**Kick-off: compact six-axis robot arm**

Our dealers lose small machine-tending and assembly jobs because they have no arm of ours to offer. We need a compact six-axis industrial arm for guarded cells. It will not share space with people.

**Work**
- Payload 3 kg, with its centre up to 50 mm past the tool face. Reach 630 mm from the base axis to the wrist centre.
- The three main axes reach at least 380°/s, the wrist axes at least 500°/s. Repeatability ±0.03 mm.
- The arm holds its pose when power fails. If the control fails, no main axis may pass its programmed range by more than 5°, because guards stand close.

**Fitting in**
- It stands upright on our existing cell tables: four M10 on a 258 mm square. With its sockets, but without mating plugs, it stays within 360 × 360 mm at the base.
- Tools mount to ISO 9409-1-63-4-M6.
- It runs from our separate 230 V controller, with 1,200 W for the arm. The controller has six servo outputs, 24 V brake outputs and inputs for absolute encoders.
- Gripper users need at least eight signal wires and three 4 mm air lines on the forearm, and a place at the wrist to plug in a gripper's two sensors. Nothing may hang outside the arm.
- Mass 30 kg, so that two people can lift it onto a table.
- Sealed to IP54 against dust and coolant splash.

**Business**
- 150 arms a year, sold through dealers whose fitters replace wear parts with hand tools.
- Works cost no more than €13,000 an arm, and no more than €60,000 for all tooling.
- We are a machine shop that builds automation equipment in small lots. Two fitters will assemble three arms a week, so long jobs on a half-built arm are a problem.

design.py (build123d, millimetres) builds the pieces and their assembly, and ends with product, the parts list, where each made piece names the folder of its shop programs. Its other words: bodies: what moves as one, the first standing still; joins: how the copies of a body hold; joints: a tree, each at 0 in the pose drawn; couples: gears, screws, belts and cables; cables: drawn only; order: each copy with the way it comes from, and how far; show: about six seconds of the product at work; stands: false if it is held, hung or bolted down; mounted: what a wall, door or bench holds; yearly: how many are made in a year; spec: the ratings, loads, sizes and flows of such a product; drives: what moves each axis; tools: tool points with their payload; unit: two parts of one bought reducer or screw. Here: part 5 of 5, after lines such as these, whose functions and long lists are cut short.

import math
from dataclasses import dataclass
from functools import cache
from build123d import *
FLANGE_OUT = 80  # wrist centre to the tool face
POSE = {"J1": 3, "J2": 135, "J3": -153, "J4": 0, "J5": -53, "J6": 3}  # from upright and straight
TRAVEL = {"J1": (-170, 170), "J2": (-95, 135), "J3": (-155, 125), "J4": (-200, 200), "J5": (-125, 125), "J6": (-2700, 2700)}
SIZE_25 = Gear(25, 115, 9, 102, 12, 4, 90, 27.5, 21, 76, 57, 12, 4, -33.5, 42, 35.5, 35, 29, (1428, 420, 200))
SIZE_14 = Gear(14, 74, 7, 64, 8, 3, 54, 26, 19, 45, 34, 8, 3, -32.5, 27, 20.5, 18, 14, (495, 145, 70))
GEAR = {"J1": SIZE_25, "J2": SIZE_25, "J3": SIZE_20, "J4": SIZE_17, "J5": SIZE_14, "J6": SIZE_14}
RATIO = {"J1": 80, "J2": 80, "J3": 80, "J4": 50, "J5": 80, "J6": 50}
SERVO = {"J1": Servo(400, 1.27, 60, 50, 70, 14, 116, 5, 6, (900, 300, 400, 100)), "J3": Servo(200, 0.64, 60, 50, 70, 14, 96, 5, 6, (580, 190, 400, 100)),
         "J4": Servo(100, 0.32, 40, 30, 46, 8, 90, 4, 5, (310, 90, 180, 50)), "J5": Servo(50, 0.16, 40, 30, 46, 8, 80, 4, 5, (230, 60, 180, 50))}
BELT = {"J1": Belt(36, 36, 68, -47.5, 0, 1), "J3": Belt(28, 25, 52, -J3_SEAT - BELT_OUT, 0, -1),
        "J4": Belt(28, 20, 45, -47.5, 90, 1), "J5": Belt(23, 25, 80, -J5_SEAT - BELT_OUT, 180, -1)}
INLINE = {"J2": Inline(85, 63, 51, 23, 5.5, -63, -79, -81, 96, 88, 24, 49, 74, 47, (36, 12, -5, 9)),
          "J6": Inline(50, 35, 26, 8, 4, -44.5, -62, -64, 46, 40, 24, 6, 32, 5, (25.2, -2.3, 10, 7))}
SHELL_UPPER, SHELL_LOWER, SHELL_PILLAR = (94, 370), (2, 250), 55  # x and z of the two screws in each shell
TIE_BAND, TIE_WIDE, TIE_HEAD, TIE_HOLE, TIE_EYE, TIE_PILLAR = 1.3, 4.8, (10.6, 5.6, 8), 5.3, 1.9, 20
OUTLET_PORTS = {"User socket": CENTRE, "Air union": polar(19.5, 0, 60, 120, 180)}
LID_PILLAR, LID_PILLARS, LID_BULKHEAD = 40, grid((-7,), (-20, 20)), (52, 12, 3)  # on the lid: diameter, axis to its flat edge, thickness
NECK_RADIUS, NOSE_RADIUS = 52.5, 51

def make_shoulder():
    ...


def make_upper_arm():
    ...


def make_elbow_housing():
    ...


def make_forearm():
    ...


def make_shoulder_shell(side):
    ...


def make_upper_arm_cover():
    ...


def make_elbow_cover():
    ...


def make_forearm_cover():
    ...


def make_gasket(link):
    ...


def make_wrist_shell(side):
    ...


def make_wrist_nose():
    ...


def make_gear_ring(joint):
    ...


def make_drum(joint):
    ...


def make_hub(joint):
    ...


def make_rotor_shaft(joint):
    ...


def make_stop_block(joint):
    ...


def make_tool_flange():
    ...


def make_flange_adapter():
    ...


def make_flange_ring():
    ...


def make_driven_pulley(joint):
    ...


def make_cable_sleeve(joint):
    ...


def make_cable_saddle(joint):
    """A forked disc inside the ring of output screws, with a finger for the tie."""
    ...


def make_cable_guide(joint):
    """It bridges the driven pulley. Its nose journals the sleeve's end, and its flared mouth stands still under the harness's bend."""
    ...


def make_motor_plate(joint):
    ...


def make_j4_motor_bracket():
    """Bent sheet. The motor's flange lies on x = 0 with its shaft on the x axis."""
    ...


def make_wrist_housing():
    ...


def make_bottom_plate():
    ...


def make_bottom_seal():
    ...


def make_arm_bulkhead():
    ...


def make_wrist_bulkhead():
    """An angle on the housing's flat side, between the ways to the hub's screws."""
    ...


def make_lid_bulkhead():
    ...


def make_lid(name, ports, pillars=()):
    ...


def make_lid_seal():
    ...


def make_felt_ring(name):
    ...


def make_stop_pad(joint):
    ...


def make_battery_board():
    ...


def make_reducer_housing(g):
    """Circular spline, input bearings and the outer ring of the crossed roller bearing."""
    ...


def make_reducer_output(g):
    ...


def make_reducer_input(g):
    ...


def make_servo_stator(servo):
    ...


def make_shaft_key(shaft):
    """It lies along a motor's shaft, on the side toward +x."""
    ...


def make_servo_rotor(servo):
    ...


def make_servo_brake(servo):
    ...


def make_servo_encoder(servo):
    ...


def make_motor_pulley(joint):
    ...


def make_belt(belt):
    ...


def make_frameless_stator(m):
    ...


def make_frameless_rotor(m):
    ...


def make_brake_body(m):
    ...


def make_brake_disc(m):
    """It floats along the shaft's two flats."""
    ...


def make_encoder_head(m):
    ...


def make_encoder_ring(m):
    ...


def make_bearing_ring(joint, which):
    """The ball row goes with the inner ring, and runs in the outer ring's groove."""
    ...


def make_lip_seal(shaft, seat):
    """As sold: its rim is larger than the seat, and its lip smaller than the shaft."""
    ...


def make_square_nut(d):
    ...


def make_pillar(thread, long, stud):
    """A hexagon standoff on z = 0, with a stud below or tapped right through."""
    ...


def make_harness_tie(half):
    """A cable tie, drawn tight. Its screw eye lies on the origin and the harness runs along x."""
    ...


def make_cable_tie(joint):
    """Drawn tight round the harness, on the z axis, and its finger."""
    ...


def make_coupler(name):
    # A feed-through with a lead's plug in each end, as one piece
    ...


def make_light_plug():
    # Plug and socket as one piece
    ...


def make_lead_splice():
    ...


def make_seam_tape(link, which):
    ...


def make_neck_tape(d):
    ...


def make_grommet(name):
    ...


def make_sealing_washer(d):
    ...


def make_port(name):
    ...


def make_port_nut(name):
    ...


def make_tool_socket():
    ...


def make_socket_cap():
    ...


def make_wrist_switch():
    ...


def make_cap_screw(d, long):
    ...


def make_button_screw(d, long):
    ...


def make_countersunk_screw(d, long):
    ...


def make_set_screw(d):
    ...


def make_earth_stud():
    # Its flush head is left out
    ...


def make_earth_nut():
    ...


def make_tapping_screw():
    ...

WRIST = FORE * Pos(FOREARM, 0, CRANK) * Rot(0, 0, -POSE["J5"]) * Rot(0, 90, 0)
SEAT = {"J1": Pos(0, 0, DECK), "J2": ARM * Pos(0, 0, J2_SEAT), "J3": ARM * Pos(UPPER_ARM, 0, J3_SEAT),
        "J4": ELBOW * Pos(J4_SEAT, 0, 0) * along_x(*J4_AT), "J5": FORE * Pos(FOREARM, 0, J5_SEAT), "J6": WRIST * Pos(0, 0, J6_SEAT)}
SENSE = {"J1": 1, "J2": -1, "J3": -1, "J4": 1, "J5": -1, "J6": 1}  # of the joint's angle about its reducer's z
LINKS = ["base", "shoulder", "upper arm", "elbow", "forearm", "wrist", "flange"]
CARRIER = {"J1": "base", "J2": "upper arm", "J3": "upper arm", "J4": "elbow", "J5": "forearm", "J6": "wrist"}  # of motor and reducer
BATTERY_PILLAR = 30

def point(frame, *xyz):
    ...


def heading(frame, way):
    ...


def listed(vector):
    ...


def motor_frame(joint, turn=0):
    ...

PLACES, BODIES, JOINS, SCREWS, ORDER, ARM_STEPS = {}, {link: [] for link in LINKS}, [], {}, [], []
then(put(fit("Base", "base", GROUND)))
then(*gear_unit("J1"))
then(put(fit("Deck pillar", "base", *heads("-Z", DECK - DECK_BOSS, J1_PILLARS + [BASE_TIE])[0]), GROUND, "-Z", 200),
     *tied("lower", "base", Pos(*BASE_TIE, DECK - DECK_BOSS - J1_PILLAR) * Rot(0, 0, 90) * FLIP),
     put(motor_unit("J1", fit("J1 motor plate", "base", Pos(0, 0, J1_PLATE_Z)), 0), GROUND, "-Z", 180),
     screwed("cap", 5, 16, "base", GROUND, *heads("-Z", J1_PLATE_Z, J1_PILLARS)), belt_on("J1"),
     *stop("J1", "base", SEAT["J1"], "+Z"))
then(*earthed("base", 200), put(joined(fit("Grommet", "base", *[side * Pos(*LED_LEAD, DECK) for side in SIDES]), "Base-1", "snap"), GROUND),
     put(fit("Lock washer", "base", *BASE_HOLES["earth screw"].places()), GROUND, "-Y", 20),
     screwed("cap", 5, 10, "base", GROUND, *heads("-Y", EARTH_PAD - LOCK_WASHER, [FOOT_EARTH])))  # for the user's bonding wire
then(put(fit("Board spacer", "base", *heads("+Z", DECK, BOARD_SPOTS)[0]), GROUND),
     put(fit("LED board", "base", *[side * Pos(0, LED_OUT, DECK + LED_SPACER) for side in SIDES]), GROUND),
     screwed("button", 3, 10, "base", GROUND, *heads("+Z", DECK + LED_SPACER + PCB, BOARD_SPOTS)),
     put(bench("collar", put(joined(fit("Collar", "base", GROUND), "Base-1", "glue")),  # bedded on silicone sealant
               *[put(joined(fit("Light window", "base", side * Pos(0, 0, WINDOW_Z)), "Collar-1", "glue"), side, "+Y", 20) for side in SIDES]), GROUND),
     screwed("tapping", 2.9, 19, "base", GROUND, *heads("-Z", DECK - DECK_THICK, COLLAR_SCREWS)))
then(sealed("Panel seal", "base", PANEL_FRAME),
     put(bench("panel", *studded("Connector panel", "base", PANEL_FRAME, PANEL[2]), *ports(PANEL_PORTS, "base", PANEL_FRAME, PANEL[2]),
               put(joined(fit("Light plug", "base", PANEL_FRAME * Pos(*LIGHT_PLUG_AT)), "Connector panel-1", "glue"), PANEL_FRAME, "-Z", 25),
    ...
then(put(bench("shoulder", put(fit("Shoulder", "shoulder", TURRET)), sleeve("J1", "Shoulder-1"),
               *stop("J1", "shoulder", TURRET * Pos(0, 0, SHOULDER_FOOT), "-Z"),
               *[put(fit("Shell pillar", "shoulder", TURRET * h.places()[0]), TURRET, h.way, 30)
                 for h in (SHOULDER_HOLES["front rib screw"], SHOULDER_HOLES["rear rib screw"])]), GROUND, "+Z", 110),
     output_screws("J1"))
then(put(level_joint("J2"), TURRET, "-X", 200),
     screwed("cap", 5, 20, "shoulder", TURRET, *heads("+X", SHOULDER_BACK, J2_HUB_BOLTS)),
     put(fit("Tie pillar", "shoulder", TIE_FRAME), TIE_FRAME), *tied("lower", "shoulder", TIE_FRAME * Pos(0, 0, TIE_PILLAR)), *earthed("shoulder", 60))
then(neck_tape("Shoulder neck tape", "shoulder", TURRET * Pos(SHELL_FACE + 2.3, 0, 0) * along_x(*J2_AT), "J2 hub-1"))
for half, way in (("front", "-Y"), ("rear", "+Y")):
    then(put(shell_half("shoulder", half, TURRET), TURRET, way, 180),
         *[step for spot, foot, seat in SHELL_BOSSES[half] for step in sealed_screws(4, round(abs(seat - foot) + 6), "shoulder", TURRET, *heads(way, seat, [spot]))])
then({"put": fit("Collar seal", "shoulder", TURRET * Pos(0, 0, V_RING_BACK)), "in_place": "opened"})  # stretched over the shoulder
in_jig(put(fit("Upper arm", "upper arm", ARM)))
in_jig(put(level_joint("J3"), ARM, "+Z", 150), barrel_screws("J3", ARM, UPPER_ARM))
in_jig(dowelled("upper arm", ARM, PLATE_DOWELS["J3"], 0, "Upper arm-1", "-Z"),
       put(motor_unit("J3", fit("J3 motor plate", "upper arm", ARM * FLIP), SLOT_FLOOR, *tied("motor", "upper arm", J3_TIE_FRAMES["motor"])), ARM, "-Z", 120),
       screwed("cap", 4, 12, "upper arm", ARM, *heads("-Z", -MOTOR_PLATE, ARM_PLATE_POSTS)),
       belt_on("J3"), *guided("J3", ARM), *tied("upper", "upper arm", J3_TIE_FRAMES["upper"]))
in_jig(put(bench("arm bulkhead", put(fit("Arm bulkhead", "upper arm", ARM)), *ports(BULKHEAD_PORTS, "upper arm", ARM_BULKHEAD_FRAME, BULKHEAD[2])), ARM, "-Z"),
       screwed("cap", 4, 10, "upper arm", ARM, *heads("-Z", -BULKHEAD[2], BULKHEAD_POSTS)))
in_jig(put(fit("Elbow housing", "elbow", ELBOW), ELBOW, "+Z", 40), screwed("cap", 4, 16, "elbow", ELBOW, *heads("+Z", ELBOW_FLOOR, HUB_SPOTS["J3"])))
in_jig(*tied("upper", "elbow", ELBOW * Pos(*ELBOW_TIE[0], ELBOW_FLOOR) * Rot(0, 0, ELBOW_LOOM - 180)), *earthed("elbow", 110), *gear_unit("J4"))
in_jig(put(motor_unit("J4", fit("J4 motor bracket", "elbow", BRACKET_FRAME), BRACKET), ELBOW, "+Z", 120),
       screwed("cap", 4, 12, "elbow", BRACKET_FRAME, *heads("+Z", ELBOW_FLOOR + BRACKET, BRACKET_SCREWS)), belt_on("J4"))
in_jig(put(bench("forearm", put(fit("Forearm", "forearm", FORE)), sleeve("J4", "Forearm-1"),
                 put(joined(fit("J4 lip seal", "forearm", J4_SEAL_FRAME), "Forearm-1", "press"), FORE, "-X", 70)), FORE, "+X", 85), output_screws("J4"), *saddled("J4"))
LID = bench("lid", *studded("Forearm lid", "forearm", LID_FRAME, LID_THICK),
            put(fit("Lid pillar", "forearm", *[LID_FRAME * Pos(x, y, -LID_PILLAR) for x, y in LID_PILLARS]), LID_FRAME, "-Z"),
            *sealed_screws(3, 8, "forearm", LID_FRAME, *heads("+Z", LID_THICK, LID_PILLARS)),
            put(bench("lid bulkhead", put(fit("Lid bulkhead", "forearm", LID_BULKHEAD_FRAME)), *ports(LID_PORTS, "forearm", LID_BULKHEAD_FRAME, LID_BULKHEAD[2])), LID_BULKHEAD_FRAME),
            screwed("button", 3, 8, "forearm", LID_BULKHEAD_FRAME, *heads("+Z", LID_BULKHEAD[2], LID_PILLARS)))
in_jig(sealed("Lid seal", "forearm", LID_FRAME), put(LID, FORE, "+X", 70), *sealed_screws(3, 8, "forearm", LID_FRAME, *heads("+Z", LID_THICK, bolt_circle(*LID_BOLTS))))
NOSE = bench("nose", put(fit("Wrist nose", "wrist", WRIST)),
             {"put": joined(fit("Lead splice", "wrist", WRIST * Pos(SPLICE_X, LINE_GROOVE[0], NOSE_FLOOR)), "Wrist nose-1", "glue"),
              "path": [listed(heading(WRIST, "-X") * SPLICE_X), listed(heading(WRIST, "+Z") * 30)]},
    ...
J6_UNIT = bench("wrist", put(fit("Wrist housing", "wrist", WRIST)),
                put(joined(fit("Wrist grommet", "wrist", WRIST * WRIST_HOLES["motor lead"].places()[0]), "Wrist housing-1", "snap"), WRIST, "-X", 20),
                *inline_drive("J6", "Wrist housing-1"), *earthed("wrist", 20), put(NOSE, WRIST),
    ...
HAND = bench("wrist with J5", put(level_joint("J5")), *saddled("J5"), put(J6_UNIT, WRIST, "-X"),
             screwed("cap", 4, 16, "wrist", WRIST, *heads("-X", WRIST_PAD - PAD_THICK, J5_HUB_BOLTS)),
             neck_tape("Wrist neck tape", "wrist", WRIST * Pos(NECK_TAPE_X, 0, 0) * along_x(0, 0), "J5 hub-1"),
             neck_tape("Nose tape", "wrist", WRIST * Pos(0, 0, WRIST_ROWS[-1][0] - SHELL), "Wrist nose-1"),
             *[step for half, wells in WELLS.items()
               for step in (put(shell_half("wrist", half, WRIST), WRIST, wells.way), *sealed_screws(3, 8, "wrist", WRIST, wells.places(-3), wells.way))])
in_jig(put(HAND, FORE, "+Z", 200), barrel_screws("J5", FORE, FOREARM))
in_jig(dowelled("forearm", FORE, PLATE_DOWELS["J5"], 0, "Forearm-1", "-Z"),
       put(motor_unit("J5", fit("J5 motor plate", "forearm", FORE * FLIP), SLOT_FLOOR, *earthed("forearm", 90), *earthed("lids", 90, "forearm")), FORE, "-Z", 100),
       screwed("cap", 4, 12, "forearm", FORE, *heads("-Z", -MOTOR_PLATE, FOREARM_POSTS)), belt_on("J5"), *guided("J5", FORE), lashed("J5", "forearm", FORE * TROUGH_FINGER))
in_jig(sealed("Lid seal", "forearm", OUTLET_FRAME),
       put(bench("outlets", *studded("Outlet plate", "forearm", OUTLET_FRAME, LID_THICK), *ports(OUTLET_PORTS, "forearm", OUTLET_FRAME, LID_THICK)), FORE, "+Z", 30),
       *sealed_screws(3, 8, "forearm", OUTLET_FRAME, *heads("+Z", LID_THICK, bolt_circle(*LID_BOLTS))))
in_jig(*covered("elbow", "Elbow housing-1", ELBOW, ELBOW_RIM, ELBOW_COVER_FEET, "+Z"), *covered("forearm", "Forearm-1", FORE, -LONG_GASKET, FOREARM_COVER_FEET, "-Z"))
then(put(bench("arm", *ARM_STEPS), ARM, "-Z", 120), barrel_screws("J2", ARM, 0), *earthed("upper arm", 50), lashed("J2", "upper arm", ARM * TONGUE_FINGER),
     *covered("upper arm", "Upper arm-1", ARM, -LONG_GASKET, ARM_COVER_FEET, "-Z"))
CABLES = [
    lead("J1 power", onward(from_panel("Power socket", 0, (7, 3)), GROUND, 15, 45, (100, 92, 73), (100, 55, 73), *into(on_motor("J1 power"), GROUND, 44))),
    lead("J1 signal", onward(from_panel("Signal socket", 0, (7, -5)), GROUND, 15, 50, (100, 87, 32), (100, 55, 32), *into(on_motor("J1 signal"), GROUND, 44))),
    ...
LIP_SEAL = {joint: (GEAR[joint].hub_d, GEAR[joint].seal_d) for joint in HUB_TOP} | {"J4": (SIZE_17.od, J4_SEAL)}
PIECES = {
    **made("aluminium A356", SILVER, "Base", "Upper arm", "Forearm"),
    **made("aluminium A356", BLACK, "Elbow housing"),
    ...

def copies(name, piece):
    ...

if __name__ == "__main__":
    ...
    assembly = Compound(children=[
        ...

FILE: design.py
        *copies("Earth stud", make_earth_stud()),  # Earth stud
        *copies("Earth nut", make_earth_nut()),  # Earth nut
        *copies("Light plug", make_light_plug()),  # Light plug
        *copies("Power socket", make_port("Power socket")),  # Power socket
        *copies("Power socket nut", make_port_nut("Power socket")),  # Power socket nut
        *copies("Signal socket", make_port("Signal socket")),  # Signal socket
        *copies("Signal socket nut", make_port_nut("Signal socket")),  # Signal socket nut
        *copies("User socket", make_port("User socket")),  # User socket
        *copies("User socket nut", make_port_nut("User socket")),  # User socket nut
        *copies("Air union", make_port("Air union")),  # Air union
        *copies("Air union nut", make_port_nut("Air union")),  # Air union nut
        *copies("Board pillar", make_pillar(3, BATTERY_PILLAR, 0)),  # Board pillar
        *copies("Sealing washer M3", make_sealing_washer(3)),  # Sealing washer M3
        *copies("Battery board", make_battery_board()),  # Battery board
        *copies("Sealing washer M4", make_sealing_washer(4)),  # Sealing washer M4
        *copies("Bottom seal", make_bottom_seal()),  # Bottom seal
        *copies("Bottom plate", make_bottom_plate()),  # Bottom plate
        *copies("Shoulder", make_shoulder()),  # Shoulder
        *copies("J1 cable sleeve", make_cable_sleeve("J1")),  # J1 cable sleeve

        *copies("Shell pillar", make_pillar(4, SHELL_PILLAR, 6)),  # Shell pillar
        *copies("J2 hub", make_hub("J2")),  # J2 hub
        *copies("J2 cable sleeve", make_cable_sleeve("J2")),  # J2 cable sleeve
        *copies("J2 stop block", make_stop_block("J2")),  # J2 stop block
        *copies("J2 gear ring", make_gear_ring("J2")),  # J2 gear ring
        *copies("Stop pad", make_stop_pad("J2")),  # Stop pad
        *copies("J2 bearing outer ring", make_bearing_ring("J2", "outer")),  # J2 bearing outer ring
        *copies("J2 bearing inner ring", make_bearing_ring("J2", "inner")),  # J2 bearing inner ring
        *copies("J2 motor stator", make_frameless_stator(INLINE["J2"])),  # J2 motor stator
        *copies("J2 reducer housing", make_reducer_housing(GEAR["J2"])),  # J2 reducer housing
        *copies("J2 reducer output", make_reducer_output(GEAR["J2"])),  # J2 reducer output
        *copies("J2 wave generator", make_reducer_input(GEAR["J2"])),  # J2 wave generator
        *copies("J2 rotor shaft", make_rotor_shaft("J2")),  # J2 rotor shaft
        *copies("J2 motor rotor", make_frameless_rotor(INLINE["J2"])),  # J2 motor rotor
        *copies("J2 brake body", make_brake_body(INLINE["J2"])),  # J2 brake body
        *copies("J2 brake disc", make_brake_disc(INLINE["J2"])),  # J2 brake disc
        *copies("J2 encoder head", make_encoder_head(INLINE["J2"])),  # J2 encoder head
        *copies("J2 encoder ring", make_encoder_ring(INLINE["J2"])),  # J2 encoder ring
        *copies("J2 lip seal", make_lip_seal(*LIP_SEAL["J2"])),  # J2 lip seal
        *copies("J2 drum", make_drum("J2")),  # J2 drum
        *copies("Tie pillar", make_pillar(5, TIE_PILLAR, 8)),  # Tie pillar
        *copies("Shoulder neck tape", make_neck_tape(SIZE_25.hub_d)),  # Shoulder neck tape
        *copies("Shoulder shell front", make_shoulder_shell("front")),  # Shoulder shell front
        *copies("Shoulder shell rear", make_shoulder_shell("rear")),  # Shoulder shell rear
        *copies("Shoulder seam tape short", make_seam_tape("shoulder", "short")),  # Shoulder seam tape short
        *copies("Shoulder seam tape long", make_seam_tape("shoulder", "long")),  # Shoulder seam tape long
        *copies("Upper arm", make_upper_arm()),  # Upper arm
        *copies("J3 hub", make_hub("J3")),  # J3 hub
        *copies("J3 cable sleeve", make_cable_sleeve("J3")),  # J3 cable sleeve
        *copies("J3 stop block", make_stop_block("J3")),  # J3 stop block
        *copies("J3 gear ring", make_gear_ring("J3")),  # J3 gear ring
        *copies("J3 reducer housing", make_reducer_housing(GEAR["J3"])),  # J3 reducer housing
        *copies("J3 reducer output", make_reducer_output(GEAR["J3"])),  # J3 reducer output
        *copies("J3 wave generator", make_reducer_input(GEAR["J3"])),  # J3 wave generator
        *copies("J3 lip seal", make_lip_seal(*LIP_SEAL["J3"])),  # J3 lip seal
        *copies("J3 motor plate", make_motor_plate("J3")),  # J3 motor plate
        *copies("J3 bearing outer ring", make_bearing_ring("J3", "outer")),  # J3 bearing outer ring
        *copies("J3 bearing inner ring", make_bearing_ring("J3", "inner")),  # J3 bearing inner ring
        *copies("J3 servo stator", make_servo_stator(SERVO["J3"])),  # J3 servo stator
        *copies("J3 servo brake", make_servo_brake(SERVO["J3"])),  # J3 servo brake
        *copies("J3 servo encoder", make_servo_encoder(SERVO["J3"])),  # J3 servo encoder
        *copies("J3 servo rotor", make_servo_rotor(SERVO["J3"])),  # J3 servo rotor
        *copies("Motor nut M4", make_square_nut(4)),  # Motor nut M4
        *copies("Motor nut M5", make_square_nut(5)),  # Motor nut M5
        *copies("J3 motor pulley", make_motor_pulley("J3")),  # J3 motor pulley
        *copies("J3 driven pulley", make_driven_pulley("J3")),  # J3 driven pulley
        *copies("J3 belt", make_belt(BELT["J3"])),  # J3 belt
        *copies("J3 cable guide", make_cable_guide("J3")),  # J3 cable guide
        *copies("Harness tie motor", make_harness_tie("motor")),  # Harness tie motor
        *copies("Arm bulkhead", make_arm_bulkhead()),  # Arm bulkhead
        *copies("J2 cable tie", make_cable_tie("J2")),  # J2 cable tie
        *copies("Power coupler", make_coupler("Power coupler")),  # Power coupler
        *copies("Power coupler nut", make_port_nut("Power coupler")),  # Power coupler nut
        *copies("Signal coupler", make_coupler("Signal coupler")),  # Signal coupler
        *copies("Signal coupler nut", make_port_nut("Signal coupler")),  # Signal coupler nut
        *copies("Elbow housing", make_elbow_housing()),  # Elbow housing
        *copies("Harness tie upper", make_harness_tie("upper")),  # Harness tie upper
        *copies("J4 reducer housing", make_reducer_housing(GEAR["J4"])),  # J4 reducer housing
        *copies("J4 reducer output", make_reducer_output(GEAR["J4"])),  # J4 reducer output
        *copies("J4 wave generator", make_reducer_input(GEAR["J4"])),  # J4 wave generator
        *copies("J4 driven pulley", make_driven_pulley("J4")),  # J4 driven pulley
        *copies("J4 motor bracket", make_j4_motor_bracket()),  # J4 motor bracket
        *copies("J4 servo stator", make_servo_stator(SERVO["J4"])),  # J4 servo stator
        *copies("J4 servo brake", make_servo_brake(SERVO["J4"])),  # J4 servo brake
        *copies("J4 servo encoder", make_servo_encoder(SERVO["J4"])),  # J4 servo encoder
        *copies("J4 servo rotor", make_servo_rotor(SERVO["J4"])),  # J4 servo rotor
        *copies("Shaft key 3", make_shaft_key(SERVO["J4"].shaft)),  # Shaft key 3
        *copies("J4 motor pulley", make_motor_pulley("J4")),  # J4 motor pulley
        *copies("J4 belt", make_belt(BELT["J4"])),  # J4 belt
        *copies("Forearm", make_forearm()),  # Forearm
        *copies("J4 cable sleeve", make_cable_sleeve("J4")),  # J4 cable sleeve
        *copies("J4 lip seal", make_lip_seal(*LIP_SEAL["J4"])),  # J4 lip seal
        *copies("J4 cable saddle", make_cable_saddle("J4")),  # J4 cable saddle
        *copies("J4 cable tie", make_cable_tie("J4")),  # J4 cable tie
        *copies("Lid seal", make_lid_seal()),  # Lid seal
        *copies("Forearm lid", make_lid("Forearm lid", {}, LID_PILLARS)),  # Forearm lid
        *copies("Lid pillar", make_pillar(3, LID_PILLAR, 0)),  # Lid pillar
        *copies("Lid bulkhead", make_lid_bulkhead()),  # Lid bulkhead
        *copies("Wrist nose", make_wrist_nose()),  # Wrist nose
        *copies("Lead splice", make_lead_splice()),  # Lead splice
        *copies("Tool socket", make_tool_socket()),  # Tool socket
        *copies("Socket cap", make_socket_cap()),  # Socket cap
        *copies("Wrist switch", make_wrist_switch()),  # Wrist switch
        *copies("Flange seal", make_felt_ring("Flange seal")),  # Flange seal
        *copies("Flange ring", make_flange_ring()),  # Flange ring
        *copies("Wrist housing", make_wrist_housing()),  # Wrist housing
        *copies("Wrist grommet", make_grommet("Wrist grommet")),  # Wrist grommet
        *copies("Wrist bulkhead", make_wrist_bulkhead()),  # Wrist bulkhead
        *copies("J6 bearing outer ring", make_bearing_ring("J6", "outer")),  # J6 bearing outer ring
        *copies("J6 bearing inner ring", make_bearing_ring("J6", "inner")),  # J6 bearing inner ring
        *copies("J6 motor stator", make_frameless_stator(INLINE["J6"])),  # J6 motor stator
        *copies("J6 reducer housing", make_reducer_housing(GEAR["J6"])),  # J6 reducer housing
        *copies("J6 reducer output", make_reducer_output(GEAR["J6"])),  # J6 reducer output
        *copies("J6 wave generator", make_reducer_input(GEAR["J6"])),  # J6 wave generator
        *copies("J6 rotor shaft", make_rotor_shaft("J6")),  # J6 rotor shaft
        *copies("J6 motor rotor", make_frameless_rotor(INLINE["J6"])),  # J6 motor rotor
        *copies("J6 brake body", make_brake_body(INLINE["J6"])),  # J6 brake body
        *copies("J6 brake disc", make_brake_disc(INLINE["J6"])),  # J6 brake disc
        *copies("J6 encoder head", make_encoder_head(INLINE["J6"])),  # J6 encoder head
        *copies("J6 encoder ring", make_encoder_ring(INLINE["J6"])),  # J6 encoder ring
        *copies("Flange adapter", make_flange_adapter()),  # Flange adapter
        *copies("Tool flange", make_tool_flange()),  # Tool flange
        *copies("J5 hub", make_hub("J5")),  # J5 hub
        *copies("J5 cable sleeve", make_cable_sleeve("J5")),  # J5 cable sleeve
        *copies("J5 stop block", make_stop_block("J5")),  # J5 stop block
        *copies("J5 gear ring", make_gear_ring("J5")),  # J5 gear ring
        *copies("J5 reducer housing", make_reducer_housing(GEAR["J5"])),  # J5 reducer housing
        *copies("J5 reducer output", make_reducer_output(GEAR["J5"])),  # J5 reducer output
        *copies("J5 wave generator", make_reducer_input(GEAR["J5"])),  # J5 wave generator
        *copies("J5 lip seal", make_lip_seal(*LIP_SEAL["J5"])),  # J5 lip seal
        *copies("J5 cable saddle", make_cable_saddle("J5")),  # J5 cable saddle
        *copies("J5 cable tie", make_cable_tie("J5")),  # J5 cable tie
        *copies("J5 drum", make_drum("J5")),  # J5 drum
        *copies("Wrist neck tape", make_neck_tape(SIZE_14.hub_d)),  # Wrist neck tape
        *copies("Nose tape", make_neck_tape(2 * NOSE_RADIUS)),  # Nose tape
        *copies("Wrist shell upper", make_wrist_shell("upper")),  # Wrist shell upper
        *copies("Wrist shell lower", make_wrist_shell("lower")),  # Wrist shell lower
        *copies("Wrist seam tape short", make_seam_tape("wrist", "short")),  # Wrist seam tape short
        *copies("Wrist seam tape long", make_seam_tape("wrist", "long")),  # Wrist seam tape long
        *copies("J5 motor plate", make_motor_plate("J5")),  # J5 motor plate
        *copies("J5 bearing outer ring", make_bearing_ring("J5", "outer")),  # J5 bearing outer ring
        *copies("J5 bearing inner ring", make_bearing_ring("J5", "inner")),  # J5 bearing inner ring
        *copies("J5 servo stator", make_servo_stator(SERVO["J5"])),  # J5 servo stator
        *copies("J5 servo brake", make_servo_brake(SERVO["J5"])),  # J5 servo brake
        *copies("J5 servo encoder", make_servo_encoder(SERVO["J5"])),  # J5 servo encoder
        *copies("J5 servo rotor", make_servo_rotor(SERVO["J5"])),  # J5 servo rotor
        *copies("J5 motor pulley", make_motor_pulley("J5")),  # J5 motor pulley
        *copies("J5 driven pulley", make_driven_pulley("J5")),  # J5 driven pulley
        *copies("J5 belt", make_belt(BELT["J5"])),  # J5 belt
        *copies("J5 cable guide", make_cable_guide("J5")),  # J5 cable guide
        *copies("Outlet plate", make_lid("Outlet plate", OUTLET_PORTS)),  # Outlet plate
        *copies("Elbow gasket", make_gasket("elbow")),  # Elbow gasket
        *copies("Elbow cover", make_elbow_cover()),  # Elbow cover
        *copies("Forearm gasket", make_gasket("forearm")),  # Forearm gasket
        *copies("Forearm cover", make_forearm_cover()),  # Forearm cover
        *copies("Upper arm gasket", make_gasket("upper arm")),  # Upper arm gasket
        *copies("Upper arm cover", make_upper_arm_cover()),  # Upper arm cover
        *copies("Button screw M3x10, nylon patch", make_button_screw(3, 10)),  # Button screw M3x10, nylon patch
        *copies("Button screw M3x8, nylon patch", make_button_screw(3, 8)),  # Button screw M3x8, nylon patch
        *copies("Button screw M4x10, nylon patch", make_button_screw(4, 10)),  # Button screw M4x10, nylon patch
        *copies("Button screw M4x16, nylon patch", make_button_screw(4, 16)),  # Button screw M4x16, nylon patch
        *copies("Button screw M4x25, nylon patch", make_button_screw(4, 25)),  # Button screw M4x25, nylon patch
        *copies("Cap screw M3x12, thread lock", make_cap_screw(3, 12)),  # Cap screw M3x12, thread lock
        *copies("Cap screw M3x16, thread lock", make_cap_screw(3, 16)),  # Cap screw M3x16, thread lock
        *copies("Cap screw M3x20, thread lock", make_cap_screw(3, 20)),  # Cap screw M3x20, thread lock
        *copies("Cap screw M3x40, thread lock", make_cap_screw(3, 40)),  # Cap screw M3x40, thread lock
        *copies("Cap screw M3x8, thread lock", make_cap_screw(3, 8)),  # Cap screw M3x8, thread lock
        *copies("Cap screw M4x10, thread lock", make_cap_screw(4, 10)),  # Cap screw M4x10, thread lock
        *copies("Cap screw M4x12, thread lock", make_cap_screw(4, 12)),  # Cap screw M4x12, thread lock
        *copies("Cap screw M4x14, thread lock", make_cap_screw(4, 14)),  # Cap screw M4x14, thread lock
        *copies("Cap screw M4x16, thread lock", make_cap_screw(4, 16)),  # Cap screw M4x16, thread lock
        *copies("Cap screw M4x18, thread lock", make_cap_screw(4, 18)),  # Cap screw M4x18, thread lock
        *copies("Cap screw M4x20, thread lock", make_cap_screw(4, 20)),  # Cap screw M4x20, thread lock
        *copies("Cap screw M5x10, thread lock", make_cap_screw(5, 10)),  # Cap screw M5x10, thread lock
        *copies("Cap screw M5x12, thread lock", make_cap_screw(5, 12)),  # Cap screw M5x12, thread lock
        *copies("Cap screw M5x14, thread lock", make_cap_screw(5, 14)),  # Cap screw M5x14, thread lock
        *copies("Cap screw M5x16, thread lock", make_cap_screw(5, 16)),  # Cap screw M5x16, thread lock
        *copies("Cap screw M5x20, thread lock", make_cap_screw(5, 20)),  # Cap screw M5x20, thread lock
        *copies("Countersunk screw M6x16, thread lock", make_countersunk_screw(6, 16)),  # Countersunk screw M6x16, thread lock
        *copies("Set screw, thread lock", make_set_screw(4)),  # Set screw, thread lock
        *copies("Encoder set screw, thread lock", make_set_screw(3)),  # Encoder set screw, thread lock
        *copies("Tapping screw", make_tapping_screw()),  # Tapping screw
    ])

# Continuous and peak N m, deg/s. Continuous is no more than the motor gives through its gearing at 70 %, nor than the gear's permissible average.
RATING = {"J1": (63, 137, 430), "J2": (110, 178, 450), "J3": (40, 96, 500), "J4": (15, 34, 600), "J5": (7.8, 23, 600), "J6": (5.4, 18, 900)}


def hinge(name, on, moves, frame, sense=1, **more):
    return {"name": name, "type": "hinge", "on": on, "moves": moves, "at": listed(frame.position), "axis": listed(heading(frame, "+Z") * sense), **more}


def move(seconds, *angles):
    return {"move": {joint: angle - POSE[joint] for joint, angle in zip(POSE, angles)}, "seconds": seconds}


product = {
    "name": "Compact six-axis industrial robot arm",
    "yearly": 150,
    "pieces": PIECES,
    "bodies": BODIES,
    "joins": JOINS,  # "glue" is retaining compound on rings, rotors and dowels, sealant under the collar, and the backing of foam and felt
    # Each range is the axis's own; where links would meet within the ranges, the controller narrows them
    "joints": [*[hinge(j, LINKS[k], LINKS[k + 1], SEAT[j], SENSE[j], range=[end - POSE[j] for end in TRAVEL[j]]) for k, j in enumerate(POSE)],
               *[hinge(f"{j} input", CARRIER[j], f"{j} input", SEAT[j], 1 if j == "J2" else SENSE[j]) for j in POSE],
               *[hinge(f"{j} motor", CARRIER[j], f"{j} motor", motor_frame(j), SENSE[j] * BELT[j].looks) for j in BELT]],
    "couples": [*[{"follows": f"{j} input", "drive": j, "ratio": -RATIO[j], "between": [f"{j} wave generator-1", f"{j} reducer output-1"], "unit": True} for j in POSE],
                *[{"follows": f"{j} motor", "drive": f"{j} input", "between": [f"{j} motor pulley-1", f"{j} driven pulley-1"], "belt": f"{j} belt-1"} for j in BELT]],
    "drives": [{"joint": j, "by": [f"{j} {'servo' if j in SERVO else 'motor'} {part}-1" for part in ("stator", "rotor")], "rated": rated, "peak": peak, "speed": speed, "brake": True}
               for j, (rated, peak, speed) in RATING.items()],
    "tools": [{"on": "Tool flange-1", "at": listed(point(WRIST, 0, 0, FLANGE_OUT)), "payload_kg": 3}],
    "cables": CABLES,
    "order": ORDER,  # the cables are laid, tied and plugged in before each panel, shell and cover goes on
    "show": [move(1.2, 3, 20, -60, 0, 0, 0),
             move(1.2, 100, 55, 75, 0, 50, 90),
             move(0.7, 80, 20, 85, 0, 75, 90),
             move(1.1, 0, 10, 80, 90, 45, -180),
             move(1.1, -100, 55, 75, 0, 50, 0),
             move(1.1, -20, 20, -60, 0, 0, 0),
             move(1.2, *POSE.values())],
    "stands": False,
    "mounted": ["Base-1"],
    "spec": {"grams": 30000, "volts": 230, "watts": 1200, "ip": 54, "mates": [["Tool flange-1", "PCD 63"]]},
}
